**Folding GPS camera quadcopter**

**Who it is for**
- Families and beginners who want aerial video and carry the drone in a small bag.
- We are a toy maker with our own tool room and hand-assembly benches. We also sell spare arms and batteries.

**What it must do**
- Send live 720p video. The camera tilts by hand from level to straight down.
- Hold its place and fly home by satellite navigation.
- Sense obstacles ahead, behind and on both sides.
- Fold by hand with the propellers on, and stay open in flight.

**Targets**
- Volume: 100,000 a year.
- Mass ready to fly: 130 g.
- Folded, with propellers: within 200 x 210 mm in plan and 75 mm high.
- Supply: 3.7 V nominal, the level that our transport papers cover.
- Hover: 17 W, for 0.22 hours (13 minutes) on one charge.
- Lift at full throttle: at least 1.5 times the weight.
- Flat landing from 0.5 m on a hard floor, at any camera tilt, without damage.
- Flown in dry weather; stored in humid rooms.

**What it must fit**
- Our 5 V charging leads, with a micro-USB B plug.
- Our clip-on propeller guards. Each has a tongue 16.8 mm wide and 4 mm thick, with a key on top, in the middle, 7 mm wide and 0.7 mm high.

**Service**
- The battery is changed by hand, without tools.
- An arm is changed with one screwdriver and no soldering.

**Cost**
- Factory cost of 14 euros with battery, without handset.

## Design

**Seventeen watts, and what turns the propellers**

The energy comes first. 17 W for 0.22 h is 3.7 Wh. A 1,000 mAh cell at 3.7 V holds just that and leaves nothing for wind, sag or age. I take a 1,800 mAh pouch, 34 x 51.5 x 10 mm: 6.7 Wh, but 35 g.

My mass list is 47 g for the body, four arms at 13 g, 43 g for the battery with its case, 2 g for the camera and 4 g for the obstacle head. That is 148 g, about 150 g with leads, so I size the lift for 150 g, or 0.37 N a rotor.

A 140 mm propeller needs an ideal 1.2 W for that (0.37^1.5 / √(2 x 1.2 x 0.0154)). Small moulded blades waste about half, so I count on 2.5 W at the shaft and 10 W for four. Propellers of 65 mm, small enough to sit straight on little motors, would need 140/65 times as much: over 21 W before any motor loss. So the propellers are large and slow: 4,700 rpm and 5 mN·m in a hover.

Two drives can do that. A brushless outrunner turns the propeller directly, but each needs a three-phase driver. A brushed coreless motor needs one transistor and a pair of gears. The 14 euro aim decides for the brushed one. An 8 x 16 mm motor gives 0.68 mN·m an ampere, so direct drive would take 7.4 A. Through 69:11 teeth at 90% it takes 5 / (6.27 x 0.9 x 0.68) = 1.3 A; I allow 1.4 A. At the 2.2 A limit the rotor gets 8.4 mN·m, which I estimate gives 62 g of lift at 6,000 rpm.

Motor and rotor bearings sit in one frame, so the 12.0 mm gear centres don't depend on the arm's two halves. The frame is glass-filled PP, because it takes up almost no water in a humid store. The main gear is acetal and the pinion PA6. The gear is pressed on a hardened stainless shaft, which runs in two sintered bronze bushes; lift pulls the shaft's head against the lower one.

**Four arms beside one body**

The arms swing on vertical pivots, 101 mm apart across and 126 mm fore and aft, with 49 mm from pivot to rotor. The front arms fold back and the rear ones forward. The gear pods are 28 mm across, and 126 - 2 x 49 = 28, so at full travel a longer arm would drive them into each other.

All rotors run at one height. With two heights the folded blades could overlap and the pack would be narrower, but that takes a second set of arms and different shoulders. The 210 mm limit doesn't ask for it, so one arm top serves all four corners. The price is that the rear arms must click in at 114° of their 124° travel. There the blades lie parallel, 25° from lengthwise, with their middle lines 19.9 mm apart for a chord of 17. At the full 124° those lines would be only 28 x sin 25° = 12 mm apart.

A rotor's reaction pushes its arm towards folding, with 8.4 mN·m at most. I could hold the arm with a steel spring and ball, but a tongue moulded into the lower shell adds no piece. It is 12.8 x 4.6 x 1.75 mm, about 6.5 N/mm in ABS. At the open stop its nib sits 1.5° up the flank of its seat, pushed down about 0.4 mm, so 2.6 N acts on a 50° slope. Less friction, that presses the arm home with about 12 mN·m. Clicking out bends the tongue 0.85 mm, a strain of 1.5 x 1.75 x 0.85 / 12.8² = 1.4%.

The motor's two leads drop through a slot in the arm's root, close round the pivot, and forks pinch them on both sides of the fold.

**A camera 12 mm above the floor**

A camera fixed in the nose can't look down, so it hangs under the nose on two trunnions in a split yoke. Squeezed O-rings hold its angle. Its front corners swing on an 11.2 mm radius about an axis 12 mm up, which leaves 0.8 mm to the floor. The feet stand under the pods and take the landing: 0.15 x 9.81 x 0.5 = 0.74 J between four. Inside each foot a rib stands 0.2 mm under the motor, so that a hard landing can't push it out of mesh.

**Shells, battery and boards**

At 100,000 a year with this many bosses, hooks and wells, the structural pieces are injection moulded. The shells and arms are ABS with 0.9 mm walls, drafted 1° or more on most faces and 3° on the main faces where mould halves shut on each other. The propellers are PP, which gives in a strike. The battery case is PP too, because its latches bend at every change. The two thin face plates are die-cut polycarbonate film.

The battery slides in from the tail, which balances the nose gear. Two latches end in finger pads beside a grip that holds the micro-USB socket and charger. I estimate 4 N on each pad.

The flight board lies ahead of the battery, floating between O-rings to keep rotor vibration from its gyro. The motors draw 4 x 2.2 = 8.8 A at most and the whole craft less than 10 A; the cell gives 18 A and its connector carries 15 A. The satellite receiver sits under the rear deck, 95 mm from the video board and its transmitter. Four infrared emitters and one receiver need a clear view all round, so they get a head on the roof.

**Putting it together, and taking an arm off**

Each arm is built first: bushes and motor into the frame, the shaft up from below, the gear on top, the frame into the arm bottom, then the arm top and gear cap. Button, optical-flow camera, video board and flight board go into the lower shell. The arms drop on their bosses and plug in from above, and the nose panel follows. Then the yoke, with the nose camera in it, is screwed on from below. The top shell closes on six equal screws from below. Its two leads lie in loops, so that it can rest beside the body while they are plugged. Propellers and battery come last.

To change an arm, the owner undoes those six screws, pulls one plug and lifts the arm off.

**Check against the brief**

The model that follows lacks the longer feet called for below. It can't be released until the feet are put right, the buyer has decided on the mass and the open points below are settled.

- Mass 130 g: missed, about 150 g. The cell is the main reason; I keep it for its reserve. Even a 1,200 mAh cell (4.4 Wh) would save only 35 x 600 / 1,800 = 12 g. A question for the buyer: may it weigh 150 g, for the longer flight?
- Folded size: met as drawn, 174 x 185 mm of 200 x 210, and 66 mm of 75 high over the receiver's dome; the longer feet may raise that to 75 mm, less the tolerances.
- Supply 3.7 V: met, one cell.
- Hover at 17 W: to be tested. It allows 10 W at the shafts and 7 W for losses and the electronics. Gears and electronics take up to 4.8 W of the 7; whether the windings stay within 2.2 W must be worked out from their resistance.
- 13 minutes: to be tested. The cell's 6.7 Wh would last 23 minutes at 17 W.
- Lift: 4 x 62 / 150 = 1.65 times the weight on paper, but not shown. The motor's speed alone takes 2.7 of the 3.7 V, so winding, leads and driver may have 1.0 / 2.2 = 0.45 ohm in all; check that, then test.
- Staying open: 12 against 8.4 mN·m, by estimate; to be tested with an aged tongue, as ABS relaxes under a standing bend. If a third goes, 8 is left and the tongue must be stiffer.
- Folding by hand with propellers on: met in layout; the force at the detents is to be tested.
- Camera tilt, level to straight down: met, 90° between two stops. 720p video, satellite hold and return: to be tested.
- Obstacles on four sides: an emitter faces each way; range to be tested.
- Landing from 0.5 m: missed on paper. If the feet give more than 0.8 mm, a half-tilted camera touches, and stopping within that takes 0.74 / 0.0008 = 920 N, far more than the ABS arms bear without bending. The feet must be longer, by up to 75 - 66 = 9 mm less the tolerances; drop tests must show how much, and whether the arms and their pivots survive.
- Dry weather: to be tested; the pods are open to air, and so to grit, and may need finer slots. Humid storage: to be tested; the PA6 pinion swells and may lose its grip on the shaft.
- Charging lead: met, but 1.8 Ah at 0.5 A takes over 3.6 hours.
- Guards: met in size, their hold is to be tested; the window is 17.0 mm wide at its narrowest and 4.1 mm high, with 0.8 mm more for the key, 7.3 mm wide at the key's top.
- Battery by hand: met in layout; the latch force is to be tested.
- Arm with one screwdriver, no soldering: met, six equal screws and one plug.
- Volume: not shown. Moulding suits it, but mould cavities for 400,000 arms and bench hours for 3.8 million screws a year must be worked out.
- 14 euros: not costed; a priced parts list must settle it before release. Brushed motors, the shared arm top and the moulded detents serve it.

Some weak spots stay open. A 15 N push on a nose lamp moves its panel about 0.5 mm, by estimate; a trial must show that it stays hooked. A few low mould shut-offs are upright and will wear sooner; they need 3° of lean or exchangeable inserts.

Two more could hurt someone, so I don't accept them. Sharp corners round the fold stops would catch the fingers that fold the arms. The outer corners of the stops, and of the lugs that meet them, are rounded by 0.4 mm. The short wall edges beside them lie on the moulds' parting line, so the bench must scrape those round before the arms go on.

A motor that ran from the wrong socket would harm nothing electrically, but the craft could tip over with its propellers running. So the four motor plugs have 2, 3, 4 and 5 poles, with the leads in the outer two. A larger plug doesn't go into a smaller socket. A smaller one laid in a larger socket can't reach both live poles, and its motor stays still. The controller reads each motor's current, and stops all four before take-off if one draws none.

design.py (build123d, millimetres) builds the pieces and their assembly, and ends with product, the parts list, where each made piece names the folder of its shop programs. Its other words: bodies: what moves as one, the first standing still; joins: how the copies of a body hold; joints: a tree, each at 0 in the pose drawn; after: joints that move first; holds_by: the pair that keeps a setting, or hand, or load; stops: copies that meet at the end of a range; couples: gears, screws, belts and cables; followers: pushed along until they touch; cables: drawn only; order: each copy with the way it comes from, and how far; show: about six seconds of the product at work; comes_out: pulls right out; limbs: a latch, tab or flap that bends as part of its piece; yearly: how many are made in a year; spec: the ratings, loads, sizes and flows of such a product; drives: what moves each axis; tools: tool points with their payload; balances: it walks, flies, swims or balances. Part 1 of 3:

FILE: design.py
"""Folding camera quadcopter with geared coreless motors and an infrared obstacle head. The nose points to -Y."""

from functools import cache
from math import acos, atan2, cos, degrees, hypot, radians, sin, tan

from build123d import *


WALL, THICK = 0.9, 1  # the shells' wall, and that of the small curved mouldings
DRAFT, SHUT_OFF = 1, 3  # of faces along the pull, and of those where a mould's halves shut on each other
INSIDE_ROUND, ROOT_ROUND = WALL / 2, 0.25  # between two walls, and at the root of a rib or boss
PLAY = 0.15  # between mouldings that go together, a side
FAR = 130  # beyond every piece
UP = (Align.CENTER, Align.CENTER, Align.MIN)
DOWN = (Align.CENTER, Align.CENTER, Align.MAX)
SIDES = (1, -1)

# Thread-forming screws: diameter, pilot, clearance hole, counterbore, boss
SCREW, PILOT, CLEAR, SINK, BOSS = 1.7, 1.35, 2, 3.6, 3.8
SMALL_SCREW, SMALL_PILOT, SMALL_CLEAR, SMALL_SINK, SMALL_BOSS = 1.4, 1.1, 1.6, 3, 3.2
SCREW_LONG, PROP_SCREW_LONG, SMALL_LONG, SMALL_LONGER, PILOT_SPARE = 5, 6, 4, 5, 0.6

# Axes
PIVOT_X, PIVOT_Y = 50.5, 63
ARM, SWEEP, FOLD = 49, 34, 124  # pivot to rotor; the open arm's angle from crosswise; its travel
CORNERS = {"front left": (1, -1), "front right": (-1, -1), "rear left": (1, 1), "rear right": (-1, 1)}
BLADE_ANGLES = {"front left": -125, "front right": -72, "rear left": -59, "rear right": -132}
PACKED_FOLD, PACKED_BLADE = 114, 25  # packed: the rear arms' fold, and the blades' angle from lengthwise
TILT_Y, TILT_Z, TILT = -85, 12, 90  # the trunnions lie ahead of the cheeks' middle, so that the camera clears the floor at every tilt

# Top shell
PARTING, OVERHEAD = 27.5, 52.5  # the seam, and a height above the whole roof
HEAD_PLAN = [(0, -95), (11, -94.7), (17.3, -93.4), (30.2, -79), (33.2, -32.5), (23.4, -16), (0, -16)]
HEAD_LEAN, HEAD_ROUND = 6, 1.2
HEAD_ROOF = [  # y; the deck's height in the middle and at DECK_X; the crease's x and height; the side facet's slope
    (-97, 37.5, 38, 15.8, 40, 0.33),
    (-80, 40.9, 41.2, 16.9, 42.3, 0.35),
    (-63, 43.7, 43.7, 17.5, 44, 0.38),
    (-46, 45.9, 45.6, 17.9, 45.1, 0.4),
    (-29, 47.3, 46.8, 18.2, 45.7, 0.42),
    (-12, 46.9, 46.4, 18.3, 45.1, 0.5),
]
BACK_PLAN = [(0, -32.3), (18.8, -30.2), (24, -16.4), (21.6, 41.5), (16.2, 57.4), (0, 57.4)]
BACK_LEAN = 3
BACK_ROOF = [
    (-36, 48.1, 47.6, 19.6, 46.6, 0.8),
    (-12, 47.8, 47.3, 19.3, 46.3, 0.85),
    (12, 46.4, 46, 18.3, 45.1, 0.9),
    (36, 43.8, 43.5, 16.8, 42.8, 0.9),
    (60, 39.3, 39.1, 15.2, 38.8, 0.9),
]
DECK_X = 11
TAIL_Y = 57.9
TAIL_BEVEL = (51.5, 40.9, 40)  # where it starts, and its angle
HAUNCH_PLAN = [(0, 21), (21, 21), (29.5, 29.5), (23, 54.3), (16, TAIL_Y), (0, TAIL_Y)]  # the plinth at the root of the rear shoulders
HAUNCH_TOP, HAUNCH_FALL, HAUNCH_TUCK = ((27, 37.9), (TAIL_Y, 35.9)), 9, 30
TAB_R, TAB_TAPER, TAB_LONG, TAB_LEAN, TAB_ROUND = 9.9, 3, 44, 2, 1
TAB_TOP, TAB_RIM = 34.8, 31
NOTCH = ((40.3, 70), (37, 38))  # outboard of this line the shoulders are open, for the arms
NOTCH_LEAN = 3
NOSE_SILL = [(0, 31.9), (16.8, 31.9), (23.8, 26.6), (27.8, 27.1)]  # the nose panel's lower edge, as x and z
NOSE_BROW = [(27.3, 35.5), (26.5, 36.3), (17, 37.6), (11, 36.2), (0, 35.9)]
NOSE_BACK, NOSE_GAP, NOSE_RIB_X, EAR_Z = -77.5, 0.04, 8, (28, 29.2)
NOSE_FLOAT, NOSE_RIB_TOP, NOSE_RIB_THICK = 0.1, 35, 0.6  # the ribs that back the panel: their gap to it, top and thickness
LAMP_RIB_X, LAMP_RIB_FOOT, LAMP_RIB_HEAD = 20.3, 10.5, 1
EAR_X, EAR_HOOK_Y, EAR_CORNER = 26.6, -79.2, 2.5  # the ears' inner face, their hooks' tips, and the legs of the corners that they stand in
LAMP_X, LAMP_Y, LAMP_Z, LAMP_D, LAMP_SCOOP = 23.6, -81.5, 32.9, 3, 4.8
NOSE_SCREWS = [(side * 25, -66) for side in SIDES]
NOSE_SCREW_Z, NOSE_PILOT_TOP = 32, 39.5
RECEIVER_Y, RECEIVER_TOP, RECEIVER_SIDE, RECEIVER_HIGH, RECEIVER_RIB_X = 36, 40.5, 16, 6, 5  # satellite receiver
RAIL_Y, ROOF_RAIL_X, ROOF_RAIL_THICK, SIDE_RAIL_HIGH = 30, 14.8, 0.6, 2.4  # the battery's rails run from the tail to RAIL_Y

# Lower shell
TRAY_RIM, TRAY_BOTTOM = 22.5, 19.3
CHIN = [(-100, 30.3), (-92.5, 29.9), (-84.5, 24.8), (-78, 24.5), (-64, TRAY_BOTTOM), (0, TRAY_BOTTOM)]  # the head's underside, as y and z
CHIN_KNEE, CHIN_LEAN = 24, 30
KEEL_PLAN = [(0, -73.8), (19.8, -73.8), (23.4, -69.5), (24, -16.4), (22.4, 22), (22.4, 54.3), (16, TAIL_Y), (0, TAIL_Y)]
BELLY, KEEL_LEAN, KEEL_ROUND = 13.5, 7, 2.2
FLOOR = BELLY + WALL
COOLING_WIDE = 2  # slots under the flight board and the video board
COOLING = [(11.6, -26.5, 12, 9), (11.6, -54, 12, 6), (0, -20.5, 8, 5), (0, -66, 14, 2)]  # each field's x and y, the slots' length, and its rows
BAY_WINDOW_YS, BAY_WINDOW, BAY_WINDOW_ROUND = (10.5, 39), (32, 26), 3  # the cassette closes them, and is cooled through them

# Fold joint
PIVOT_D, PIVOT_COLLAR, PIVOT_SCREW_Z, PIVOT_SPLIT = 6, 8, 28, 29
PIVOT_PLAY, PIVOT_FLOAT = 0.1, 0.05  # across the boss; at each end of the arm's root
STOP_AT, STOP_HALF, LUG_R, LUG_WIDE = 180 + FOLD / 2, 9, 10.2, 11  # degrees about the pivot; the lugs' radius
STOP_ROUND = 0.4  # on the outer corners of the stops and lugs, where fingers fold the arms
STOP_PAD, STOP_TAIL = (216, 262, 325), 19  # the solid floor from the stop to the collar, as angles; how far the wall behind the stop is thickened
NIB_R, NIB_D, NIB_HOLE, NIB_FLANK, NIB_BITE, NIB_PRELOAD = 6.6, 2.8, 2, 50, 0.65, 0.2
NIB_LEAD = 1.5  # degrees: at a stop the nib stays on its seat's flank, and presses the arm home with about 12 N mm
TONGUE_LONG, TONGUE_WIDE, TONGUE_THICK, SLIT = 12.8, 4.6, 1.75, 1
LEAD_D, LEAD_R, LEAD_SLOT, LEAD_ARC = 0.8, 6.3, 2.6, 48
ARM_FORK_X, TAB_FORK_X, FORK_GAP, PRONG = 13.5, -12, 1.4, (2, 1.2)  # forks that pinch the motor's two leads on each side of the fold

# Arm; its own X runs from the pivot to the rotor
ARM_BOTTOM, ARM_SEAM, ARM_TOP, ARM_LEAN = 22.7, 26.5, 30.9, 2
ROOT_R, NECK_HALF, ARM_CHAMFER = 8.8, 7.4, 0.8
POD_R, LOBE_R, POD_TOP, POD_MOUTH, LOBE_MOUTH = 14, 6.4, 34.3, 12.2, 4.7
POD_ROUND, BOWL_LEAN, BOWL_ROUND = 0.4, 8, 1
GUARD_HALF, GUARD_LOW, GUARD_HIGH = 8.7, 24.9, 29  # socket for a propeller guard
GUARD_KEY_HALF, GUARD_KEY_RISE = 3.5, 0.8
LOBE_COLLAR = (0.75, 1.5)  # the blend at the lobe's foot: wide and high
FOOT_TOE, FOOT_KNEE, FOOT_CHAMFER, SOLE_CHAMFER = 0.4, 11.3, 2, 1  # how far the foot reaches past the rotor, at the floor and under the pod
SHIN_ROUND, SOLE_ROUND = 2.7, 0.8  # inside, a wall behind those chamfers
FOOT_WIDE, FOOT_LEAN = 12, SHUT_OFF
VENT_FIRST, VENT_PITCH, VENT_WIDE, VENT_LOW = -7.4, 3, 1.1, 11.5
HEEL_BACK, HEEL_SLOT_AT, HEEL_SLOT_HIGH = 1.2, -2.6, 7.5  # from the motor's axis
CAP_R, CAP_LOBE_R, CAP_TOP, CAP_ROUND, CAP_EYE = 12.9, 5.5, 37.5, 1.6, 8
CAP_SLOT_R, CAP_SLOT_WIDE, CAP_SLOT_ARC = 7.6, 2.6, 56
LOBE_EYE, LOBE_SLOT_R, LOBE_SLOT_ARC = 1.2, 2.3, 50
LEG_WIDE, BARB, BARB_LONG = 2.6, 0.4, 1.2
ARM_SCREW, ARM_SCREW_Z, ARM_SPLIT = (27, 0), 24.5, 25.5  # it also clamps the motor frame's tail between the halves
ARM_KEY_X, ARM_KEY_Y, ARM_KEY_DEEP = (25, 29), 4.8, 2.4  # keys that make the two halves bend as one

# Rotor drive
MODULE, PINION_TEETH, GEAR_TEETH, SHIFT, DEDENDUM = 0.3, 11, 69, 0.3, 1.4
PINION_THINNED, GEAR_THINNED = 0.03, 0.07  # together, the backlash
CENTRES = MODULE * (PINION_TEETH + GEAR_TEETH) / 2
MOTOR_X = ARM - CENTRES
MOTOR_D, MOTOR_LONG, MOTOR_SHAFT, MOTOR_OUT, MOTOR_FACE = 8, 16, 1, 5, 30.9  # coreless motor 816
FRAME_TOP, TUBE_BOTTOM, TUBE_D = 31.9, 22.5, 6
FRAME_SCREWS = [(ARM + 1.5, side * 10.2) for side in SIDES]
SLEEVE_WALL, TAIL_HALF, GUSSET, GUSSET_HIGH = 0.9, 2.7, 0.8, 3
BUSH_BORE, BUSH_D, BUSH_LONG = 2, 4, 2  # ISO 2795
SHAFT_D, SHAFT_LONG, SHAFT_HEAD, SHAFT_HEAD_HIGH, JOURNAL_LONG = 1.97, 15.5, 3.4, 0.9, 9.5
SHAFT_TAIL, KNURL_LONG = 1.8, 5  # the knurl's crests pass through the bushes
GEAR_LOW, GEAR_HIGH, PINION_LOW = 33.1, 35.1, 32.7
PINION_HIGH = MOTOR_FACE + MOTOR_OUT  # pressed on until the flat ram meets the shaft's end
END_FLOAT = 0.3  # left when the gear's blind bore bottoms on the shaft's end
GEAR_WEB, GEAR_HUB, GEAR_HOLES, GEAR_HOLE_R, GEAR_HOLE_D = 0.85, 4.4, 6, 6, 4.8
SLEEVE_FLATS, DRIVE_FLATS, DRIVE_TOP = 5.1, 3.6, 48.1
SEAT_D, SEAT_HIGH, GATE_ROOM = 4.6, 0.3, 0.6  # the propeller sits on a collar, clear of its own gate's pip and of the gear's
PRESS, FRAME_PRESS, PINION_PRESS, LEAD_IN = 0.1, 0.05, 0.01, 0.3  # a motor 50 K warm takes 0.015 off its fit

# Propeller
PROP_R, TIP_ROUND = 70, 2.5
HUB_BOTTOM, BULB_LOW, BULB_HIGH, HUB_TOP = 41.5, 46.9, 51.7, 55.5
STEM_D, BULB_D, DOME_D, PROP_SCREW_Z = 6.2, 8.8, 8.2, 49.3
BLADE_ROOT, BLADE_STEP, CAMBER, BLADE_EDGE, BLADE_NOSE = 3, 8.5, 0.04, 0.6, 0.25
BLADE = [  # leading edge's y and z; trailing edge's y and z; thickness
    (2.8, 50.8, -2.8, 47.9, 1.7),
    (6.3, 51.4, -7, 47.1, 1.3),
    (7.9, 51.6, -8.8, 46.8, 1.1),
    (7.8, 51.6, -8.8, 46.8, 1),
    (7.3, 51.4, -8, 46.8, 0.9),
    (6.8, 51, -7.2, 46.7, 0.9),
    (6.2, 50.3, -6.3, 46.4, 0.8),
    (5.5, 49.4, -5.5, 46, 0.8),
    (4.8, 48.3, -4.8, 45.4, 0.8),
]

# Nose camera and its yoke
CAMERA_WIDE, CAMERA_HIGH, CAMERA_CORNER, CAMERA_BULGE, CAMERA_LEAN = 22.1, 16.7, 3, 0.45, 1
CAMERA_MOUTH, BEZEL_PLATE, BEZEL_RIM, RIM_HIGH, FILM = -91, 1.1, 1, 0.5, 0.5  # the bezels' rims are a full wall wide
LENS_X, LENS_D, CHIP_SIDE, CHIP_HIGH = -5.5, 4.2, 6, 3
TRUNNION_D, TRUNNION_END, KEY_R, KEY_THICK = 3.5, 15.4, 4.8, 2.4
RING_CORD, RING_GAP = 1, 0.8  # O-rings, squeezed by a fifth
CHEEK_Y = -83
CHEEK_IN, CHEEK_OUT, CHEEK_R, CHEEK_DISC, CHEEK_DISC_OUT = CAMERA_WIDE / 2 + RING_GAP, 17.4, 8.3, 5.5, 18.6
CHEEK_SCREWS, CHEEK_SCREW_Z = [(side * 14.6, CHEEK_Y - 5.6) for side in SIDES], TILT_Z + 1
YOKE_FRONT, YOKE_BACK, YOKE_END, YOKE_SCREWS = -75.8, -73.4, -63.5, [(side * 12.5, -66.5) for side in SIDES]
YOKE_LOW, YOKE_NOTCH = TILT_Z - 1, (9, -69.5)  # the plate is forked between its screws
LEAD_HOLE_Y, PLUG_WAY = -76.5, (6, 3.4)  # the plug on the camera's ribbon passes

# Obstacle head
SENSOR_Y, SENSOR_Z, SENSOR_WIDE, SENSOR_HIGH = -35.5, 55.5, 25.2, 12.2
SENSOR_FRONT, SENSOR_REAR = (-55.2, 21.6, 10), (-26.3, 23.8, 11)  # y, width, height
NECK_D, NECK_FOOT, NECK_SCREW_R, NECK_BOSS_TOP = 17, 45, 6, 48.9
GATE_WINDOW_R, GATE_WINDOW_ARC, GATE_WINDOW_WIDE = 7.8, 22, 1.6  # in the well's floor, under the gate pips on the neck's foot
NECK_SCREWS = [(0, SENSOR_Y + side * NECK_SCREW_R) for side in SIDES]
SHROUD_D, SHROUD_LONG, EMITTER_LEADS, LEAD_PITCH, LEAD_HOLE, LEAD_TAIL = 4.6, 5.5, 1.3, 2.54, 0.8, 0.6
DOME_TOP, EYE_D, EYE_HIGH, EYE_PITCH = 65.9, 5, 8.6, 1.9  # the infrared receiver

# Battery
CELL_LONG, CELL_WIDE, CELL_THICK, CELL_TAB, CELL_END = 51.5, 34, 10, 4.5, 55.8  # pouch cell 103450
CELL_ROOM, CELL_PAD, END_PAD = 0.5, (26, 36, 1.3), (28, 1, 2.4)  # free round the cell; the foam that it swells into, as fitted; the strips on its shoulder
CELL_WALL_HALF = 15  # the walls before and behind it
CASE_HALF, CASE_FRONT, CASE_LOW, CASE_SEAM, CASE_WALL = 18.4, -5, FLOOR, 21, 0.75
CASE_HIGH = CASE_LOW + 2 * CASE_WALL + CELL_THICK + CELL_PAD[2]  # 0.3 under the roof rails
CASE_SIDE = 0.8  # the upright walls, which take the push on the shell's stops
CASE_NOSE, CASE_SHOULDER = (1.3, 4), (57, 59.5)  # the lead-in at its front corners; where it narrows to the grip
GRIP_HALF, GRIP_END, GRIP_FALL = 14.5, 70, 17  # the grip holds the charger, and stops the latches; its top falls by this angle
CASE_SCREW_AT, CASE_SCREW_Z = (13.5, 0.5), 17.9
LATCH_ROOT, LATCH_GAP, LATCH_THICK, LATCH_HIGH, LATCH_BARB, LATCH_END = 39, 1.6, 3, 5.6, 1.05, 73.5
LATCH_FOOT, LATCH_SWING, LATCH_POCKET, JAMB_Y = 7, 4.2, 1.3, 55
PAD_X, PAD_THICK, PAD_LOW, PAD_LIP = 18.7, 1.6, 18, 0.7  # a fingertip of 14 lies on each pad, clear of the shoulder and ahead of the lip
PLUG_WIDE, PLUG_HIGH, PLUG_LONG, PLUG_FLANGE, BLADE_PITCH, CONTACT = 11, 5, 5, 1.2, 5, (0.6, 2.8, 4)
PLUG_Y = CASE_FRONT - PLUG_LONG / 2 - 0.2  # the case stops on two ribs, not on the plug
GUIDE_Y = 2

# Boards, each about its own middle, with the places of its terminals
FLIGHT_Y, FLIGHT_Z, FLIGHT_SIZE, FLIGHT_THICK = -26.5, 26.5, (40, 38), 0.8
FLIGHT_HOLES = [(x * 16.5, y * 15.5) for x in SIDES for y in SIDES]
POST_D, SPIGOT_D, FLIGHT_HOLE, FLANGE_D = 3.9, 2.5, 2.9, 4.5  # the screws' flanges bear on the spigots, and the board floats between two O-rings
SPIGOT_TOP = FLIGHT_Z + FLIGHT_THICK + RING_GAP
MOTOR_PLUG_X, MOTOR_PLUG_Y, MOTOR_PITCH, MOTOR_PLUG_MOUTH = 16, 7.5, 1.2, (2.3, 0.8)  # Molex Pico-EZmate, 3 A, pressed in from above; its leads leave sideways
MOTOR_POLES = {"front left": 2, "front right": 3, "rear left": 4, "rear right": 5}  # the leads sit in the outer two, so a motor runs from its own socket only
BATTERY_PADS, LAMP_PLUG_X, LAMP_PLUG_Y, AERIAL_PAD = [(2.5, 6.5), (-2.5, 6.5)], 10.4, -15.4, (-12, 16.8)
FLIGHT_PLUGS = {"receiver": (0, 15.4), "video": (-4, -15.4), "sensor": (4, -15.4)}
SWITCH_AT, SWITCH_HIGH, SWITCH_TRAVEL = (0, -7), 5, 0.25  # tactile switch 6 x 6 x 5, under the flight board
BUTTON_D, BUTTON_GUIDE, BUTTON_IDLE = 7, 18, 0.3  # it rises so far before it meets the switch
BAROMETER_AT, BAROMETER_FOAM = (7.8, -2), (4.4, 4, 4)
VIDEO_Y, VIDEO_Z, VIDEO_SIZE, VIDEO_THICK = -59, 22, (40, 23), 0.8
VIDEO_HOLES, VIDEO_REST = [(side * 17, -8.5) for side in SIDES], (18, 9)
VIDEO_PLUGS = {"flight": (-13.6, 7.8), "nose": (-13.5, -0.5), "down": (13.6, 7.8)}
DOWN_CAMERA_Y = -54
RADIO_AERIAL, AERIAL_D, VIDEO_AERIAL = (7, 25), 0.65, (20, 5, 0.3)
OBSTACLE_Y, OBSTACLE_Z, OBSTACLE_SIZE, OBSTACLE_THICK = -41.2, 52.1, (15, 27.6), 0.8
OBSTACLE_PADS, LEDGE_X, LEDGE_WIDE = (0, 2.8), 4, 1.2
CHARGER_Y, CHARGER_Z, CHARGER_SIZE, CHARGER_THICK = 63.4, 18.9, (19.8, 11.2), 0.8
CHARGER_HOLES, CHARGER_PADS, CHARGE_LAMP = [(side * 7.7, 3.1) for side in SIDES], (5.6, -3.6), (-6.8, -1.4)
USB_MOUTH, LAMP_HOLE = (8.4, 3.4), 1.5  # for a micro-USB B socket
BOARD_CORNER, PLUG_TOP, PLUG_PITCH, PAD_PITCH = 1.5, 2.9, 1, 1.7  # the other plugs are JST SH
RIBBON_THICK, RIBBON_PLUG_TOP = 0.3, 1.8  # the nose camera's, with a Molex SlimStack plug

# The cores of each flat lead from -X to +X, with their colours. Every socket takes its nets in this order.
LINK_CORES = {"GND": "black", "LINK": "yellow", "VAUX": "red"}
RECEIVER_CORES = {"+3V0": "red", "GPS_RX": "white", "GPS_TX": "green", "SDA": "yellow", "SCL": "blue", "GND": "black"}
DOWN_CORES = {"MISO": "white", "SCK": "green", "MOSI": "yellow", "CS": "blue", "+3V3": "red", "GND": "black"}
CHARGE_CORES = {"GND": "black", "NTC": "white", "VBAT": "red"}


# Sketches and features


def both_sides(half):
    """A closed outline from its +X half, which starts and ends on the middle line."""
    return [*half, *[(-x, y) for x, y in reversed(half[1:-1])]]


def polar(r, angle, about=(0, 0)):
    return (about[0] + r * cos(radians(angle)), about[1] + r * sin(radians(angle)))


def slope(angle):
    return tan(radians(angle))


def outline(points, inset=0):
    anticlockwise = sum(a[0] * b[1] - a[1] * b[0] for a, b in zip(points, [*points[1:], points[0]])) > 0
    with BuildSketch() as sketch:
        with BuildLine():
            Polyline(*(points if anticlockwise else points[::-1]), close=True)
        make_face()
        if inset:
            offset(amount=-inset, kind=Kind.INTERSECTION)
    return sketch.sketch


def eased(points, *corners):
    """An outline with some of its corners, given by their numbers, rounded for the fingers."""
    with BuildSketch() as sketch:
        add(outline(points))
        fillet([v for v in sketch.vertices() if any((v.center() - Vector(points[k])).length < 0.01 for k in corners)], STOP_ROUND)
    return sketch.sketch


def disc(d, at=(0, 0)):
    with BuildSketch() as sketch:
        with Locations(at):
            Circle(d / 2)
    return sketch.sketch


def patch(x0, x1, y0, y1):
    return outline([(x0, y0), (x1, y0), (x1, y1), (x0, y1)])


def arc_slot(about, r, middle, arc, wide):
    with BuildSketch() as sketch:
        with BuildLine(mode=Mode.PRIVATE) as line:
            CenterArc(about, r, middle - arc / 2, arc)
        SlotArc(line.edge(), wide)
    return sketch.sketch


def drafted(sketch, start, end, angle=DRAFT):
    """The sketch, true to size at height start, narrowing by angle toward height end."""
    with BuildPart() as solid:
        for face in sketch.faces():
            extrude(face if face.normal_at().Z > 0 else -face, amount=abs(end - start), taper=angle)
    return Pos(0, 0, start) * (solid.part if end > start else solid.part.mirror(Plane.XY))


def drafted_y(sketch, start, end, angle=DRAFT):
    """The same along Y, for a sketch in x and z."""
    return Rot(90, 0, 0) * drafted(sketch, -start, -end, angle)


def across(points, x0=-FAR, x1=FAR):
    """A side outline of (y, z) points, run from x0 to x1."""
    with BuildPart() as solid:
        extrude(Plane.YZ.offset(x0) * outline(points), amount=x1 - x0, dir=(1, 0, 0))
    return solid.part


def lengthwise(points, y0, y1):
    """A front outline of (x, z) points, run from y0 to y1."""
    return drafted_y(outline(points), y0, y1, 0)


def turned(profile):
    """An outline of (r, z) points, revolved about Z."""
    with BuildPart() as solid:
        revolve(Plane.XZ * outline(profile), Axis.Z)
    return solid.part


def post(at, d, root, tip, angle=DRAFT):
    """A round boss that measures d at its tip."""
    return drafted(disc(d + 2 * abs(tip - root) * slope(angle), at), root, tip, angle)


def rib(x0, x1, y0, y1, root, tip):
    """A rib or block that has these sizes at its tip."""
    grow = abs(tip - root) * slope(DRAFT * 0.6)
    (x0, x1), (y0, y1) = sorted((x0, x1)), sorted((y0, y1))
    return drafted(patch(x0 - grow, x1 + grow, y0 - grow, y1 + grow), root, tip, DRAFT * 0.6)


def hole(at, d, start, end):
    return drafted(disc(d, at), start, end, 0)


def lead_in(at, d, z, way):
    """The chamfer at the mouth of a bore that runs from z upward (1) or downward (-1)."""
    return drafted(disc(d + 2 * LEAD_IN, at), z, z + way * 1.5 * LEAD_IN, 45)


def cut(*tools):
    add(list(tools), mode=Mode.SUBTRACT)


def rooted(*features, longer_than=0):
    """Adds bosses and ribs, and rounds them into the walls that they stand on; a rail is rounded along its length only."""
    add(list(features))
    fillet([e for e in edges(Select.NEW) if e.length > longer_than], ROOT_ROUND)


def clipped(bound, *features):
    """Bosses and ribs, ended inside the wall that they stand on."""
    with BuildPart() as solid:
        add(list(features))
        add(bound, mode=Mode.INTERSECT)
    return solid.part


def arm_angle(sx, sy):
    return 90 - sx * (90 - sy * SWEEP)


def arm_place(sx, sy):
    return Location((sx * PIVOT_X, sy * PIVOT_Y, 0), (0, 0, arm_angle(sx, sy)))


PIVOTS = [(sx * PIVOT_X, sy * PIVOT_Y) for sx, sy in CORNERS.values()]
NIB_X, NIB_Y = polar(NIB_R, 180 + SWEEP + NIB_LEAD, (PIVOT_X, PIVOT_Y))
TONGUE_TIP, TONGUE_ROOT = NIB_X + NIB_D / 2, NIB_X - TONGUE_LONG
TONGUE_YS = (NIB_Y + NIB_D / 2 - TONGUE_WIDE, NIB_Y + NIB_D / 2)
LATCH_OUT = CASE_HALF + LATCH_GAP + LATCH_THICK
LAMPS = [(side * LAMP_X, LAMP_Z) for side in SIDES]
BUTTON_AT = (SWITCH_AT[0], FLIGHT_Y + SWITCH_AT[1])
FLIGHT_POSTS = [(x, FLIGHT_Y + y) for x, y in FLIGHT_HOLES]
VIDEO_POSTS = [(x, VIDEO_Y + y) for x, y in VIDEO_HOLES]
NOSE_CASE_SCREWS = [(side * CASE_SCREW_AT[0], CASE_SCREW_AT[1]) for side in SIDES]
GRIP_SCREWS = [(x, CHARGER_Y + y) for x, y in CHARGER_HOLES]
CELL_Z = CASE_LOW + CASE_WALL
CELL_SHOULDER = CELL_END - CELL_LONG + CELL_TAB
EMITTER_PLACES = [
    Location((0, SENSOR_FRONT[0] - BEZEL_PLATE, SENSOR_Z), (0, 0, -90)),
    Location((SENSOR_WIDE / 2 - 0.4, SENSOR_Y, SENSOR_Z)),
    Location((0.4 - SENSOR_WIDE / 2, SENSOR_Y, SENSOR_Z), (0, 0, 180)),
    Location((0, SENSOR_REAR[0] - 0.2, SENSOR_Z), (0, 0, 90)),
]


# The body's skin. With an inset, each function gives the room inside.


def roof(rows, inset, reach):
    """All that lies under a deck with two creases and two side facets."""
    with BuildPart() as solid:
        for y, middle, deck, x, z, fall in rows:
            drop = inset * hypot(1, fall)
            side = z - drop - (reach - x) * fall
            x, z = x - (drop - inset) / fall, z - inset
            with BuildSketch(Plane.XZ.offset(-y)):
                with BuildLine():
                    deck_line = [(-x, z, 0), (-DECK_X, deck - inset, 0), (0, middle - inset, 0), (DECK_X, deck - inset, 0), (x, z, 0)]
                    add(Edge.make_spline(deck_line, parameters=[0, 1, 3, 5, 6]))
                    Polyline((x, z), (reach, side), (reach, BELLY), (-reach, BELLY), (-reach, side), (-x, z))
                make_face()
        loft()
    return solid.part


def walls(plan, inset, lean, start, end):
    """Walls that pass through the plan at the parting and lean in toward end."""
    return drafted(outline(both_sides(plan), inset - abs(start - PARTING) * slope(lean)), start, end, lean)


def tab_body(inset, start, end):
    """A shoulder tab along X, about its pivot."""
    r = TAB_R - inset + abs(start - PARTING) * slope(TAB_LEAN)
    tip, root = polar(r, 90 - TAB_TAPER), (inset - TAB_LONG, r / cos(radians(TAB_TAPER)) + (TAB_LONG - inset) * slope(TAB_TAPER))
    with BuildSketch() as plan:
        with BuildLine():
            ThreePointArc((tip[0], -tip[1]), (r, 0), tip)
            Polyline(tip, root, (root[0], -root[1]), (tip[0], -tip[1]))
        make_face()
    with BuildPart() as tab:
        add(drafted(plan.sketch, start, end, TAB_LEAN))
        if inset in (0, WALL):
            fillet(tab.edges().group_by(Axis.Z)[-1 if end > start else 0].sort_by(Axis.X)[1:], INSIDE_ROUND if inset else TAB_ROUND)
    return tab.part


@cache
def head_body(inset=0):
    with BuildPart() as head:
        add(walls(HEAD_PLAN, inset, HEAD_LEAN, PARTING - 2 - inset, OVERHEAD))
        add(roof(HEAD_ROOF, inset, 38), mode=Mode.INTERSECT)
        if inset in (0, WALL):
            eaves = [e for e in head.edges() if e.bounding_box().min.Z > TAB_TOP and abs(e.center().X) > BACK_PLAN[3][0]]
            fillet(eaves, INSIDE_ROUND if inset else HEAD_ROUND)
    return head.part


def back_body(inset):
    y, z, angle = TAIL_BEVEL
    z -= inset / cos(radians(angle))
    with BuildPart() as back:
        add(walls(BACK_PLAN, inset, BACK_LEAN, PARTING - 2 - inset, OVERHEAD))
        add(roof(BACK_ROOF, inset, 28), mode=Mode.INTERSECT)
        cut(across([(y - 10, z + 10 * slope(angle)), (y + 10, z - 10 * slope(angle)), (y + 10, 60)]))
        if inset == WALL:
            eaves = [e for e in back.edges() if e.bounding_box().min.Z > TAB_TOP and (abs(e.center().X) > BACK_ROOF[2][3] or e.center().Y < BACK_PLAN[2][1])]
            fillet(eaves, INSIDE_ROUND)
    return back.part


def haunch_body(inset):
    (y0, z0), (y1, z1) = HAUNCH_TOP
    fall = Vector(slope(HAUNCH_FALL), (z0 - z1) / (y1 - y0), 1)
    with BuildPart() as haunch:
        add(walls(HAUNCH_PLAN, inset, BACK_LEAN, PARTING - 2 - inset, OVERHEAD - 10))
        split(bisect_by=Plane((HAUNCH_PLAN[1][0], y0, z0), z_dir=fall).offset(-inset), keep=Keep.BOTTOM)
        if inset == WALL:
            fillet([e for e in haunch.edges() if e.bounding_box().max.Z > PARTING], INSIDE_ROUND)
        split(bisect_by=Plane.YZ.offset(DECK_X))
        mirror(about=Plane.YZ)
    return haunch.part


@cache
def top_body(inset=0):
    tab = tab_body(inset, PARTING - 2 - inset, TAB_TOP - inset)
    with BuildPart() as body:
        add([head_body(inset), back_body(inset), haunch_body(inset)])
        add([arm_place(*corner) * tab for corner in CORNERS.values()])
    return body.part


@cache
def lower_body(inset=0):
    high = NOSE_SILL[0][1] + 1 + inset
    tab = tab_body(inset, high, TRAY_BOTTOM + inset)
    with BuildPart() as keel:
        add(walls(KEEL_PLAN, inset, KEEL_LEAN, high, BELLY + inset))
        fillet(keel.edges().group_by(Axis.Z)[0], KEEL_ROUND - inset)
    with BuildPart() as body:
        add(walls(HEAD_PLAN, inset + PLAY, DRAFT, high, BELLY))
        knee = inset / cos(radians(CHIN_LEAN)) + PLAY - (high - CHIN_KNEE) * slope(CHIN_LEAN)
        add(drafted(outline(both_sides(HEAD_PLAN), knee), high, TRAY_BOTTOM - 1, CHIN_LEAN), mode=Mode.INTERSECT)
        add(drafted(Plane.XY * outline([*CHIN, (0, 50), (-100, 50)], inset), -FAR, FAR, 0).moved(Plane.YZ.location), mode=Mode.INTERSECT)
        if inset == WALL:
            fillet([e for e in body.edges(Select.NEW) if abs(e.center().X) > HEAD_PLAN[2][0]], INSIDE_ROUND)
        add(walls(HAUNCH_PLAN, inset / cos(radians(HAUNCH_TUCK)), HAUNCH_TUCK, PARTING + 0.5 + inset, TRAY_BOTTOM + inset))
        add([arm_place(*corner) * tab for corner in CORNERS.values()])
        add(keel.part)
        if not inset:  # underneath, where the chin and the shoulders spring from the keel
            fillet([e for e in body.edges(Select.NEW) if e.bounding_box().max.Z < CHIN_KNEE and e.center().Y < KEEL_PLAN[-3][1] - 1], INSIDE_ROUND)
    return body.part


def notches(start, end):
    """The room that the arms swing in, from the parting's far side to the rim of the tabs."""
    (x0, y0), (x1, y1) = NOTCH
    edge = [(x0, FAR), (x0, y0), (x1, y1), (x1, -y1), (x0, -y0), (x0, -FAR), (FAR, -FAR), (FAR, FAR)]
    room = drafted(outline(edge, -abs(start - PARTING) * slope(NOTCH_LEAN)), start, end, NOTCH_LEAN)
    return [room, room.mirror(Plane.YZ)]


@cache
def under_top_rim():
    x = NOSE_SILL[-1][0]
    with BuildPart() as room:
        add(drafted(patch(-FAR, FAR, -FAR, FAR), -FAR, PARTING, 0))
        add(notches(PARTING - 1, TAB_RIM))
        add(lengthwise(both_sides([(0, BELLY), (x, BELLY), NOSE_SILL[-1], *NOSE_BROW]), -FAR, NOSE_BACK))
    return room.part


@cache
def over_lower_rim():
    x, jamb, bay = NOSE_SILL[-1][0], LATCH_OUT + PLAY, CASE_HALF + PLAY
    with BuildPart() as room:
        add(drafted(patch(-FAR, FAR, -FAR, FAR), PARTING, FAR, 0))
        cut(lengthwise([(-x, 0), (x, 0), (x, 40), (-x, 40)], -FAR, NOSE_BACK))
        add(lengthwise(both_sides([*NOSE_SILL, (x, 40), (0, 40)]), -FAR, NOSE_BACK))
        add(notches(PARTING + 1, TRAY_RIM))
        for half, sill in ((bay, FLOOR), (jamb, CASE_SEAM - 0.3)):  # the battery bay's mouth, stepped for the latches
            add(lengthwise(both_sides([(0, sill), (half, sill), (half + (PARTING + 1 - sill) * slope(SHUT_OFF), PARTING + 1), (0, PARTING + 1)]), JAMB_Y - 6, FAR))
    return room.part


# Body


def sensor_well(inset=0):
    """The socket for the obstacle head's neck; a negative inset gives its outside."""
    return post((0, SENSOR_Y), NECK_D + 2 * (PLAY - inset), SENSOR_Z, NECK_FOOT + inset)


def make_top_shell():
    with BuildPart() as shell:
        add(top_body())
        cut(top_body(WALL), under_top_rim())
        inside = [sensor_well(-WALL)]
        inside += [post(at, BOSS, OVERHEAD - 5, NOSE_SCREW_Z + 1) for at in NOSE_SCREWS]
        inside += [rib(side * RECEIVER_RIB_X, side * (RECEIVER_RIB_X + WALL), RECEIVER_Y - 7, RECEIVER_Y + 7, OVERHEAD - 7, RECEIVER_TOP) for side in SIDES]  # the receiver's seat
        rails = [rib(side * ROOF_RAIL_X, side * (ROOF_RAIL_X + ROOF_RAIL_THICK), RAIL_Y, TAIL_Y, OVERHEAD - 7, PARTING) for side in SIDES]  # over the battery
        rooted(clipped(top_body(WALL / 2), *rails), longer_than=(TAIL_Y - RAIL_Y) / 2)
        rings = [post(at, PIVOT_COLLAR + 1, TAB_TOP - WALL / 2, ARM_TOP + PIVOT_FLOAT) - hole(at, PIVOT_COLLAR - 1, ARM_TOP, TAB_TOP) for at in PIVOTS]  # the detents lift the arms against them
        rooted(clipped(top_body(WALL / 2), *inside), *rings, *[post(at, BOSS, TAB_TOP - WALL / 2, PIVOT_SPLIT) for at in PIVOTS])
        cut(*[hole(at, PILOT, PIVOT_SPLIT, PIVOT_SCREW_Z + SCREW_LONG + PILOT_SPARE) for at in PIVOTS])
        cut(*[hole(at, PILOT, NOSE_SCREW_Z + 1, NOSE_PILOT_TOP) for at in NOSE_SCREWS])
        cut(sensor_well(), hole((0, SENSOR_Y), 6, NECK_FOOT - 2, NECK_FOOT))
        cut(*[hole(at, SMALL_CLEAR, NECK_FOOT - 2, NECK_FOOT) for at in NECK_SCREWS])
        cut(drafted(arc_slot((0, SENSOR_Y), GATE_WINDOW_R, 0, GATE_WINDOW_ARC, GATE_WINDOW_WIDE), NECK_FOOT - 2, NECK_FOOT, 0))
    return shell.part


def shell_screw_wells():
    """The bores that the six shell screws go up, from below."""
    return [*[post(at, SINK, BELLY, PIVOT_SCREW_Z) for at in PIVOTS], *[post(at, SINK, BELLY, NOSE_SCREW_Z) for at in NOSE_SCREWS]]


def post_cores():
    """They hollow the flight board's posts from below, up to a wall under the pilot holes."""
    return [post(at, POST_D - 2 * WALL, BELLY - 0.5, SPIGOT_TOP - SMALL_LONGER - PILOT_SPARE - THICK, DRAFT * 0.6) for at in FLIGHT_POSTS]


def detent_tongue():
    """The slit round the tongue in the rear left tab, and the tongue as moulded: its nib stands NIB_PRELOAD higher than the middle of a seat lets it."""
    (y0, y1), seat = TONGUE_YS, ARM_BOTTOM + NIB_PRELOAD
    flank = [(r, seat + (NIB_HOLE / 2 - r) * slope(NIB_FLANK)) for r in (NIB_D / 2 - 0.15, NIB_HOLE / 2 - NIB_BITE / slope(NIB_FLANK))]
    with BuildSketch() as slit:
        add(patch(TONGUE_ROOT + SLIT / 2, TONGUE_TIP + SLIT, y0 - SLIT, y1 + SLIT))
        fillet(slit.vertices().group_by(Axis.X)[-1], SLIT)
        add([disc(SLIT, (TONGUE_ROOT + SLIT / 2, y)) for y in (y0 - SLIT / 2, y1 + SLIT / 2)])  # round ends
    with BuildPart() as tongue:
        add(drafted(patch(TONGUE_ROOT - 0.5, TONGUE_TIP, y0, y1), TRAY_BOTTOM, TRAY_BOTTOM + TONGUE_THICK, 0))
        add(Pos(NIB_X, NIB_Y) * turned([(0, TRAY_BOTTOM + 1), (NIB_D / 2 - 0.1, TRAY_BOTTOM + 1), *flank, (0, seat + NIB_BITE)]))
    return drafted(slit.sketch, TRAY_BOTTOM - 1, ARM_BOTTOM + 1, 0), tongue.part


def fold_stop():
    """The stop that both lugs of the rear left arm meet."""
    inner, first, last = ROOT_R + 0.3, STOP_AT - STOP_HALF, STOP_AT + STOP_HALF
    corners = [polar(inner, last), polar(LUG_R + 0.2, last), (-TAB_R, -TAB_R - 0.2), (-TAB_R, 1.1 - TAB_R), polar(LUG_R + 0.3, first), polar(inner, first), polar(inner, STOP_AT)]
    flare = [polar(ROOT_R - 0.3, last + 4), polar(LUG_R, last + 4), polar(LUG_R + 0.3, first - 4), polar(ROOT_R - 0.3, first - 4)]  # takes the notch out of its foot
    stop = drafted(eased([(x, -y) for x, y in corners], 1), TRAY_RIM - 0.5, PARTING, DRAFT * 0.6)
    return arm_place(1, 1) * (stop + drafted(outline([(x, -y) for x, y in flare]), TRAY_RIM - 0.1, TRAY_RIM + 0.4, 45))


def stop_pad():
    """It ties that stop to the pivot's collar and to the tab's wall."""
    first, middle, last = STOP_PAD
    pad = [(0, 0), polar(TAB_R + 2.5, first), (-TAB_R, -TAB_R - 1), polar(TAB_R + 1, middle), polar(NIB_R, middle + 20), polar(NIB_R, last)]
    tail = [(x, y + x * slope(TAB_TAPER) - TAB_R) for x, y in ((1 - TAB_R, 1.7), (-STOP_TAIL, 1.7), (-STOP_TAIL, 0.6), (1 - TAB_R, 0.6))]
    low = TRAY_BOTTOM + WALL / 2 + 0.1
    return arm_place(1, 1) * (drafted(outline([(x, -y) for x, y in pad]), low, TRAY_RIM, DRAFT * 0.6) + drafted(outline([(x, -y) for x, y in tail]), low + 0.1, PARTING, DRAFT * 0.6))


def lead_fork(x, y, root, tip):
    long, thick = PRONG
    return [rib(x - long / 2, x + long / 2, y + side * FORK_GAP / 2, y + side * (FORK_GAP / 2 + thick), root, tip) for side in SIDES]


def four_corners(shape):
    other = shape.mirror(Plane.YZ)
    return [shape, other, shape.mirror(Plane.XZ), other.mirror(Plane.XZ)]


def nose_ribs():
    """They back the nose panel in the middle and at each lamp's boss; those at the lamps slope down under the leads."""
    sill, ribs = Plane.XY.offset(NOSE_SILL[0][1]), []
    y, z, run = LAMP_Y + LAMP_RIB_HEAD, NOSE_RIB_TOP, LAMP_RIB_FOOT
    lead_room = across([(y - 1, z + 1), (y + run, z + 1), (y + run, z - run)])
    for side in SIDES:
        ribs.append(rib(side * NOSE_RIB_X, side * (NOSE_RIB_X + NOSE_RIB_THICK), HEAD_PLAN[0][1], HEAD_PLAN[1][1] + 5, CHIN_KNEE, NOSE_RIB_TOP))
        ribs.append(rib(side * LAMP_RIB_X, side * (LAMP_RIB_X + NOSE_RIB_THICK), LAMP_Y + PLAY, LAMP_Y + LAMP_RIB_FOOT, TRAY_BOTTOM, NOSE_RIB_TOP) - lead_room)
    return clipped(lower_body(WALL / 2).split(sill, Keep.BOTTOM) + head_body(THICK + NOSE_FLOAT).split(sill, Keep.TOP), *ribs)


def ear_corners():
    """They keep the nose panel's ears hooked behind the top shell's wall."""
    x, legs = EAR_X - NOSE_FLOAT - NOSE_RIB_THICK, ((NOSE_RIB_THICK, EAR_CORNER), (EAR_CORNER, 0))
    return [rib(side * x, side * (x + out), NOSE_BACK - ahead, NOSE_BACK + NOSE_RIB_THICK, TRAY_RIM, EAR_Z[1]) for side in SIDES for out, ahead in legs]

def make_lower_shell():
    low = BELLY + WALL / 2
    slit, tongue = detent_tongue()
    with BuildPart() as shell:
        add(lower_body())
        cut(lower_body(WALL))
        add(clipped(lower_body(WALL / 2), *[rib(side * CASE_HALF, side * (LATCH_OUT + 1.8), JAMB_Y, TAIL_Y + 3, TRAY_BOTTOM, PARTING + 1) for side in SIDES]))
        cut(over_lower_rim())
        # the inside and the belly
        inside, rails, bay = [], [], CASE_HALF + PLAY
        for side in SIDES:
            rails.append(rib(side * (bay + 0.02), side * 25, RAIL_Y, JAMB_Y + 0.5, BELLY, FLOOR + SIDE_RAIL_HIGH))  # the battery's side rail, and the guide for its nose
            inside.append(drafted(outline([(side * x, GUIDE_Y + y) for x, y in ((bay - 0.08, 0), (25, 0), (25, 1.6), (bay + 0.5, 1.6), (bay - 0.08, 0.6))]), BELLY, CASE_SEAM, DRAFT * 0.6))
            inside.append(rib(side * VIDEO_REST[0], side * 23.5, VIDEO_Y + VIDEO_REST[1], VIDEO_Y + VIDEO_REST[1] + WALL, BELLY, VIDEO_Z))  # under the video board's plugs
        rooted(clipped(lower_body(WALL / 2), *inside), nose_ribs())
        rooted(clipped(lower_body(WALL / 2), *rails), longer_than=(TAIL_Y - RAIL_Y) / 2)
        nose_posts = [post(at, SINK + 2 * WALL, BELLY, NOSE_SCREW_Z + 1) for at in NOSE_SCREWS]
        ties = four_corners(rib(TONGUE_ROOT - 4.5, TONGUE_ROOT - 0.2, TONGUE_YS[0] - SLIT, TONGUE_YS[1] + 3 * SLIT, TRAY_BOTTOM + WALL / 2 + 0.1, TRAY_BOTTOM + TONGUE_THICK + 0.3))  # ties the tongue's root to the wall
        # fold joints: thrust collar, boss, detent, stop and fork for the leads
        rooted(*[post(at, PIVOT_COLLAR, TRAY_BOTTOM + WALL / 2, ARM_BOTTOM - PIVOT_FLOAT) for at in PIVOTS])
        add(clipped(lower_body(WALL / 2), *nose_posts, *ear_corners(), *ties, *four_corners(stop_pad())))
        for at in PIVOTS:
            add(post(at, PIVOT_D - 0.2, ARM_BOTTOM - 1, ARM_TOP, DRAFT * 0.6))
            cut(post(at, BOSS + 0.2, ARM_TOP + 1, PIVOT_SPLIT))
        rooted(*[copy for prong in lead_fork(TAB_FORK_X, -LEAD_R, TRAY_BOTTOM + WALL / 2, TRAY_RIM) for copy in four_corners(arm_place(1, 1) * prong)])
        cut(*four_corners(slit))
        add([*four_corners(tongue), *four_corners(fold_stop())])
        cut(*shell_screw_wells(), *[hole(at, CLEAR, BELLY, NOSE_SCREW_Z + 1) for at in PIVOTS + NOSE_SCREWS])
        # posts for the boards and the camera yoke
        rooted(*[post(at, POST_D, low, FLIGHT_Z - RING_GAP, DRAFT * 0.6) for at in FLIGHT_POSTS])
        add([drafted(disc(SPIGOT_D, at), FLIGHT_Z - RING_GAP, SPIGOT_TOP, DRAFT * 0.6) for at in FLIGHT_POSTS])
        cut(*[hole(at, SMALL_PILOT, SPIGOT_TOP, SPIGOT_TOP - SMALL_LONGER - PILOT_SPARE) for at in FLIGHT_POSTS])
        rooted(*[rib(x - WALL / 2, x + WALL / 2, y + POST_D / 2 - 0.5, CASE_FRONT, low, CASE_SEAM) for x, y in FLIGHT_POSTS if y > FLIGHT_Y])  # the battery's stops
        cut(*post_cores())
        rooted(*[post(at, SMALL_BOSS, low, VIDEO_Z, DRAFT * 0.6) for at in VIDEO_POSTS])
        cut(*[hole(at, SMALL_PILOT, VIDEO_Z, VIDEO_Z - SMALL_LONG - PILOT_SPARE) for at in VIDEO_POSTS])
        rooted(*[post(at, BOSS, low, BELLY + 4.5) for at in YOKE_SCREWS])
        cut(*[hole(at, PILOT, BELLY, BELLY + 4.5) for at in YOKE_SCREWS])
        # holder for the battery plug
        with BuildPart(mode=Mode.PRIVATE) as holder:
            add(rib(-PLUG_WIDE / 2, PLUG_WIDE / 2, PLUG_Y - 0.6, PLUG_Y + 0.6, low, CASE_SEAM - PLUG_HIGH / 2))
            for side in SIDES:
                x = side * (PLUG_WIDE / 2 + 0.1)
                add([rib(x, x + side * 2.2, PLUG_Y + way * 0.7, PLUG_Y + way * 1.7, low, CASE_SEAM + PLUG_HIGH / 2) for way in SIDES])
                add(rib(x + side * (PLUG_FLANGE + 0.1), x + side * 2.2, PLUG_Y - 1.7, PLUG_Y + 1.7, low, CASE_SEAM + PLUG_HIGH / 2))
        rooted(holder.part)
        # power button, downward camera, way for the nose camera's lead, cooling slots
        rooted(post(BUTTON_AT, BUTTON_D + 2.4, low, BUTTON_GUIDE))
        cut(post(BUTTON_AT, BUTTON_D + 2 * PLAY, BUTTON_GUIDE, BELLY, DRAFT * 0.6))
        half = CHIP_SIDE / 2 + 0.05
        rooted(rib(-half - WALL, half + WALL, DOWN_CAMERA_Y - half - WALL, DOWN_CAMERA_Y + half + WALL, low, FLOOR + 2))
        cut(drafted(patch(-half, half, DOWN_CAMERA_Y - half, DOWN_CAMERA_Y + half), FLOOR, FLOOR + 3, 0), hole((0, DOWN_CAMERA_Y), LENS_D, BELLY, FLOOR))
        cut(drafted(patch(-PLUG_WAY[0] / 2, PLUG_WAY[0] / 2, LEAD_HOLE_Y - PLUG_WAY[1] / 2, LEAD_HOLE_Y + PLUG_WAY[1] / 2), TRAY_BOTTOM, PARTING, 0))
        with BuildSketch(Plane.XY.offset(BELLY)):
            for x, y, long, rows in COOLING:
                with Locations((0, y)), GridLocations(2 * x, VENT_PITCH, 2 if x else 1, rows):
                    SlotOverall(long, COOLING_WIDE)
            with Locations(*[(0, y) for y in BAY_WINDOW_YS]):
                RectangleRounded(*BAY_WINDOW, BAY_WINDOW_ROUND)
        extrude(amount=WALL, mode=Mode.SUBTRACT)
    return shell.part


def nose_outline():
    return drafted_y(outline(both_sides([*NOSE_SILL, *NOSE_BROW]), NOSE_GAP), -FAR, NOSE_BACK, 0)


def lamp_scoops():
    return [drafted_y(disc(LAMP_SCOOP + 0.2, at), -91, LAMP_Y - 1.8) for at in LAMPS]


def make_nose_panel():
    x = NOSE_SILL[-1][0]
    ear = [(x - 0.6, EAR_HOOK_Y - 1.3), (x + 0.7, EAR_HOOK_Y), (x + 0.7, NOSE_BACK - 0.1), (x - 0.6, NOSE_BACK - 0.1)]
    with BuildPart() as panel:
        add(head_body())
        cut(head_body(THICK))
        inside = [drafted_y(disc(LAMP_SCOOP + 2 * THICK + 0.4, at), -90, LAMP_Y, DRAFT * 0.6) for at in LAMPS]
        inside += [drafted_y(patch(side * EAR_X, side * (x + 1), *EAR_Z), -90, NOSE_BACK - 0.1, 0) for side in SIDES]
        add(clipped(head_body(WALL / 2), *inside))
        add(nose_outline(), mode=Mode.INTERSECT)
        add([drafted(outline([(side * u, v) for u, v in ear]), *EAR_Z, 0) for side in SIDES])  # ears behind the top shell's wall
        cut(*lamp_scoops(), *[drafted_y(disc(LAMP_D + 0.1, at), -91, LAMP_Y, 0) for at in LAMPS])
    return panel.part


def make_power_button():
    r, stem, tip = BUTTON_D / 2, 1.1, FLIGHT_Z - SWITCH_HIGH - BUTTON_IDLE
    with BuildPart() as button:
        add(turned([(0, BELLY - 0.3), (r - 0.4, BELLY - 0.3), (r - 0.08, BELLY), (r, BUTTON_GUIDE), (r + 0.9, BUTTON_GUIDE), (r + 0.9, BUTTON_GUIDE + WALL),
                    (r - WALL, BUTTON_GUIDE + WALL), (r - WALL - 0.1, BELLY + 0.7), (stem, BELLY + 0.7), (stem - 0.15, tip), (0, tip)]))
    return button.part


# Arm


def beam_body(inset, end):
    """The arm between root and pod, from a little past the seam to height end."""
    start = ARM_SEAM + (1 if end < ARM_SEAM else -1) * (inset > 0)
    r, half = ROOT_R - inset, NECK_HALF - inset
    side = polar(r, degrees(acos((r - half) / MOTOR_X)))
    with BuildSketch() as plan:
        with BuildLine():
            ThreePointArc(side, (-r, 0), (side[0], -side[1]))
            Polyline((side[0], -side[1]), (MOTOR_X + 4, -half), (MOTOR_X + 4, half), side)
        make_face()
    with BuildPart() as beam:
        add(drafted(plan.sketch, start, end, ARM_LEAN))
        corners = beam.edges().group_by(Axis.Z)[-1 if end > ARM_SEAM else 0].sort_by(Axis.X)[:-1]
        if not inset:
            chamfer(corners, ARM_CHAMFER if end > ARM_SEAM else ARM_CHAMFER / 2)
        elif inset == WALL:
            fillet(corners, INSIDE_ROUND)
    return beam.part


def lugs(end):
    """Two ribs on the root: one meets the shell's stop when the arm is open, the other when it is folded."""
    first = STOP_AT + STOP_HALF + 0.1
    corners = [polar(ROOT_R - 0.7, first), polar(LUG_R, first), polar(LUG_R, first + LUG_WIDE), polar(ROOT_R - 0.7, first + 1.4 * LUG_WIDE)]
    return [drafted(eased([(x, side * y) for x, y in corners], 1, 2), ARM_SEAM, end, DRAFT * 0.6) for side in SIDES]


@cache
def arm_top_body(inset=0):
    start = ARM_SEAM - (inset > 0)
    with BuildPart() as body:
        add(beam_body(inset, ARM_TOP - inset))
        for x, r in ((ARM, POD_R), (MOTOR_X, LOBE_R)):
            with BuildPart():
                add(drafted(disc(2 * (r - 1.06 * inset), (x, 0)), start, POD_TOP - inset))
                if inset in (0, WALL):
                    fillet(edges().group_by(Axis.Z)[-1], INSIDE_ROUND if inset else POD_ROUND)
        if not inset:
            (wide, high), low = LOBE_COLLAR, ARM_TOP - ARM_CHAMFER - 0.1
            add(Pos(MOTOR_X, 0) * turned([(0, low), (LOBE_R + wide, low), (LOBE_R + wide - 0.05, ARM_TOP + 0.2), (LOBE_R - 0.2, low + high + 0.2), (0, low + high + 0.2)]))
    return body.part


def foot_half(z):
    return FOOT_WIDE / 2 + (z - ARM_BOTTOM / 2) * slope(FOOT_LEAN)


def foot_body(inset):
    high = ARM_BOTTOM + 2
    r, rake = foot_half(high) - 1.03 * inset, (FOOT_KNEE - FOOT_TOE) / ARM_BOTTOM
    with BuildSketch() as plan:
        with Locations((MOTOR_X - HEEL_BACK + 20, 0)):
            SlotCenterToCenter(40, 2 * r)
    toe = Plane((ARM + FOOT_TOE, 0, 0), z_dir=(1, 0, -rake)).offset(-inset)
    with BuildPart() as foot:
        add(drafted(plan.sketch, high, inset, FOOT_LEAN))
        split(bisect_by=toe, keep=Keep.BOTTOM)
        shins = foot.faces().filter_by(toe)[0].edges().sort_by(SortBy.LENGTH)[-2:]
        if inset == WALL:
            fillet(shins, SHIN_ROUND)
            fillet(foot.edges().group_by(Axis.Z)[0], SOLE_ROUND)
        else:
            chamfer(shins, FOOT_CHAMFER - 0.45 * inset)
            chamfer(foot.edges().group_by(Axis.Z)[0], SOLE_CHAMFER - 0.65 * inset)
    return foot.part


@cache
def arm_bottom_body(inset=0):
    with BuildPart() as bowl:
        add(drafted(disc(2 * (POD_R - 1.06 * inset + (inset > 0) * slope(BOWL_LEAN)), (ARM, 0)), ARM_SEAM + (inset > 0), ARM_BOTTOM + inset, BOWL_LEAN))
        if inset in (0, WALL):
            fillet(bowl.edges().group_by(Axis.Z)[0], INSIDE_ROUND if inset else BOWL_ROUND)
    with BuildPart() as body:
        add([beam_body(inset, ARM_BOTTOM + inset), bowl.part, foot_body(inset)])
    return body.part


def guard_socket():
    lean, key = 0.2, GUARD_HIGH + GUARD_KEY_RISE
    half = [(0, GUARD_LOW), (GUARD_HALF - lean, GUARD_LOW), (GUARD_HALF, ARM_SEAM), (GUARD_HALF - lean, GUARD_HIGH), (GUARD_KEY_HALF + 1.2, GUARD_HIGH), (GUARD_KEY_HALF, key), (0, key)]
    return across(both_sides(half), ARM + 9, FAR)


def vents():  # they run on up into the pod, so that the core forms them
    xs, grow = [ARM + VENT_FIRST + k * VENT_PITCH for k in range(3)], (ARM_SEAM - VENT_LOW) * slope(DRAFT * 0.6)
    flanks = across(both_sides([(0, 0), (foot_half(0), 0), (foot_half(ARM_TOP), ARM_TOP), (0, ARM_TOP)]))
    return [lengthwise([(x - VENT_WIDE / 2, VENT_LOW), (x + VENT_WIDE / 2, VENT_LOW), (x + VENT_WIDE / 2 + grow, ARM_SEAM), (x - VENT_WIDE / 2 - grow, ARM_SEAM)], -FAR, FAR) & flanks for x in xs]


def heel_slots():
    x, inner, heel = MOTOR_X + HEEL_SLOT_AT, foot_half(0) - WALL - 1.4, MOTOR_X - HEEL_BACK
    slots = [rib(x - SLIT / 2, x + SLIT / 2, side * inner, side * (LOBE_R + 1), -1, HEEL_SLOT_HIGH) for side in SIDES]
    return [*slots, rib(heel - LOBE_R - 1, heel - inner, -SLIT / 2, SLIT / 2, -1, HEEL_SLOT_HIGH)]


def pivot_sleeve(root):
    """The arm's bearing on the shell's boss."""
    return post((0, 0), PIVOT_D + 2 * WALL + 0.3, root, ARM_SEAM)


def pivot_bore(mouth):
    """It follows the boss's taper through both halves, and has a lead-in at that height."""
    d = PIVOT_D - 0.2 + PIVOT_PLAY
    return post((0, 0), d, ARM_BOTTOM, ARM_TOP, DRAFT * 0.6), lead_in((0, 0), d + 2 * (ARM_TOP - mouth) * slope(DRAFT * 0.6), mouth, 1)


def make_arm_top():
    with BuildPart() as top:
        add([arm_top_body(), *lugs(ARM_TOP - ARM_CHAMFER)])
        cut(arm_top_body(WALL), guard_socket())
        rooted(pivot_sleeve(ARM_TOP - WALL / 2), post(ARM_SCREW, SMALL_BOSS, ARM_TOP - WALL / 2, ARM_SEAM))
        for side in SIDES:  # keys
            add(rib(*ARM_KEY_X, side * ARM_KEY_Y, side * (ARM_KEY_Y + THICK), ARM_TOP - WALL / 2, ARM_SEAM - ARM_KEY_DEEP))
            for x, way in zip(ARM_KEY_X, SIDES):
                add(rib(x + way * 0.1, x + way * (0.1 + THICK), side * (ARM_KEY_Y + 0.5), side * (NECK_HALF - 0.2), ARM_TOP - WALL / 2 - 0.1, ARM_SEAM))
        cut(*pivot_bore(ARM_SEAM), hole(ARM_SCREW, SMALL_PILOT, ARM_SEAM, ARM_TOP - WALL))
        cut(hole((ARM, 0), 2 * POD_MOUTH, POD_TOP - WALL, POD_TOP), hole((MOTOR_X, 0), 2 * LOBE_MOUTH, POD_TOP - WALL, POD_TOP))
        cut(*[drafted(arc_slot((MOTOR_X, 0), LOBE_R + 1.5, 180 + side * 22, 16, SLIT), ARM_TOP - WALL, ARM_TOP, 0) for side in SIDES])
    return top.part


def arm_screw_wells():
    return [post(at, SMALL_SINK, ARM_BOTTOM - 0.5, ARM_SCREW_Z) for at in [ARM_SCREW, *FRAME_SCREWS]]
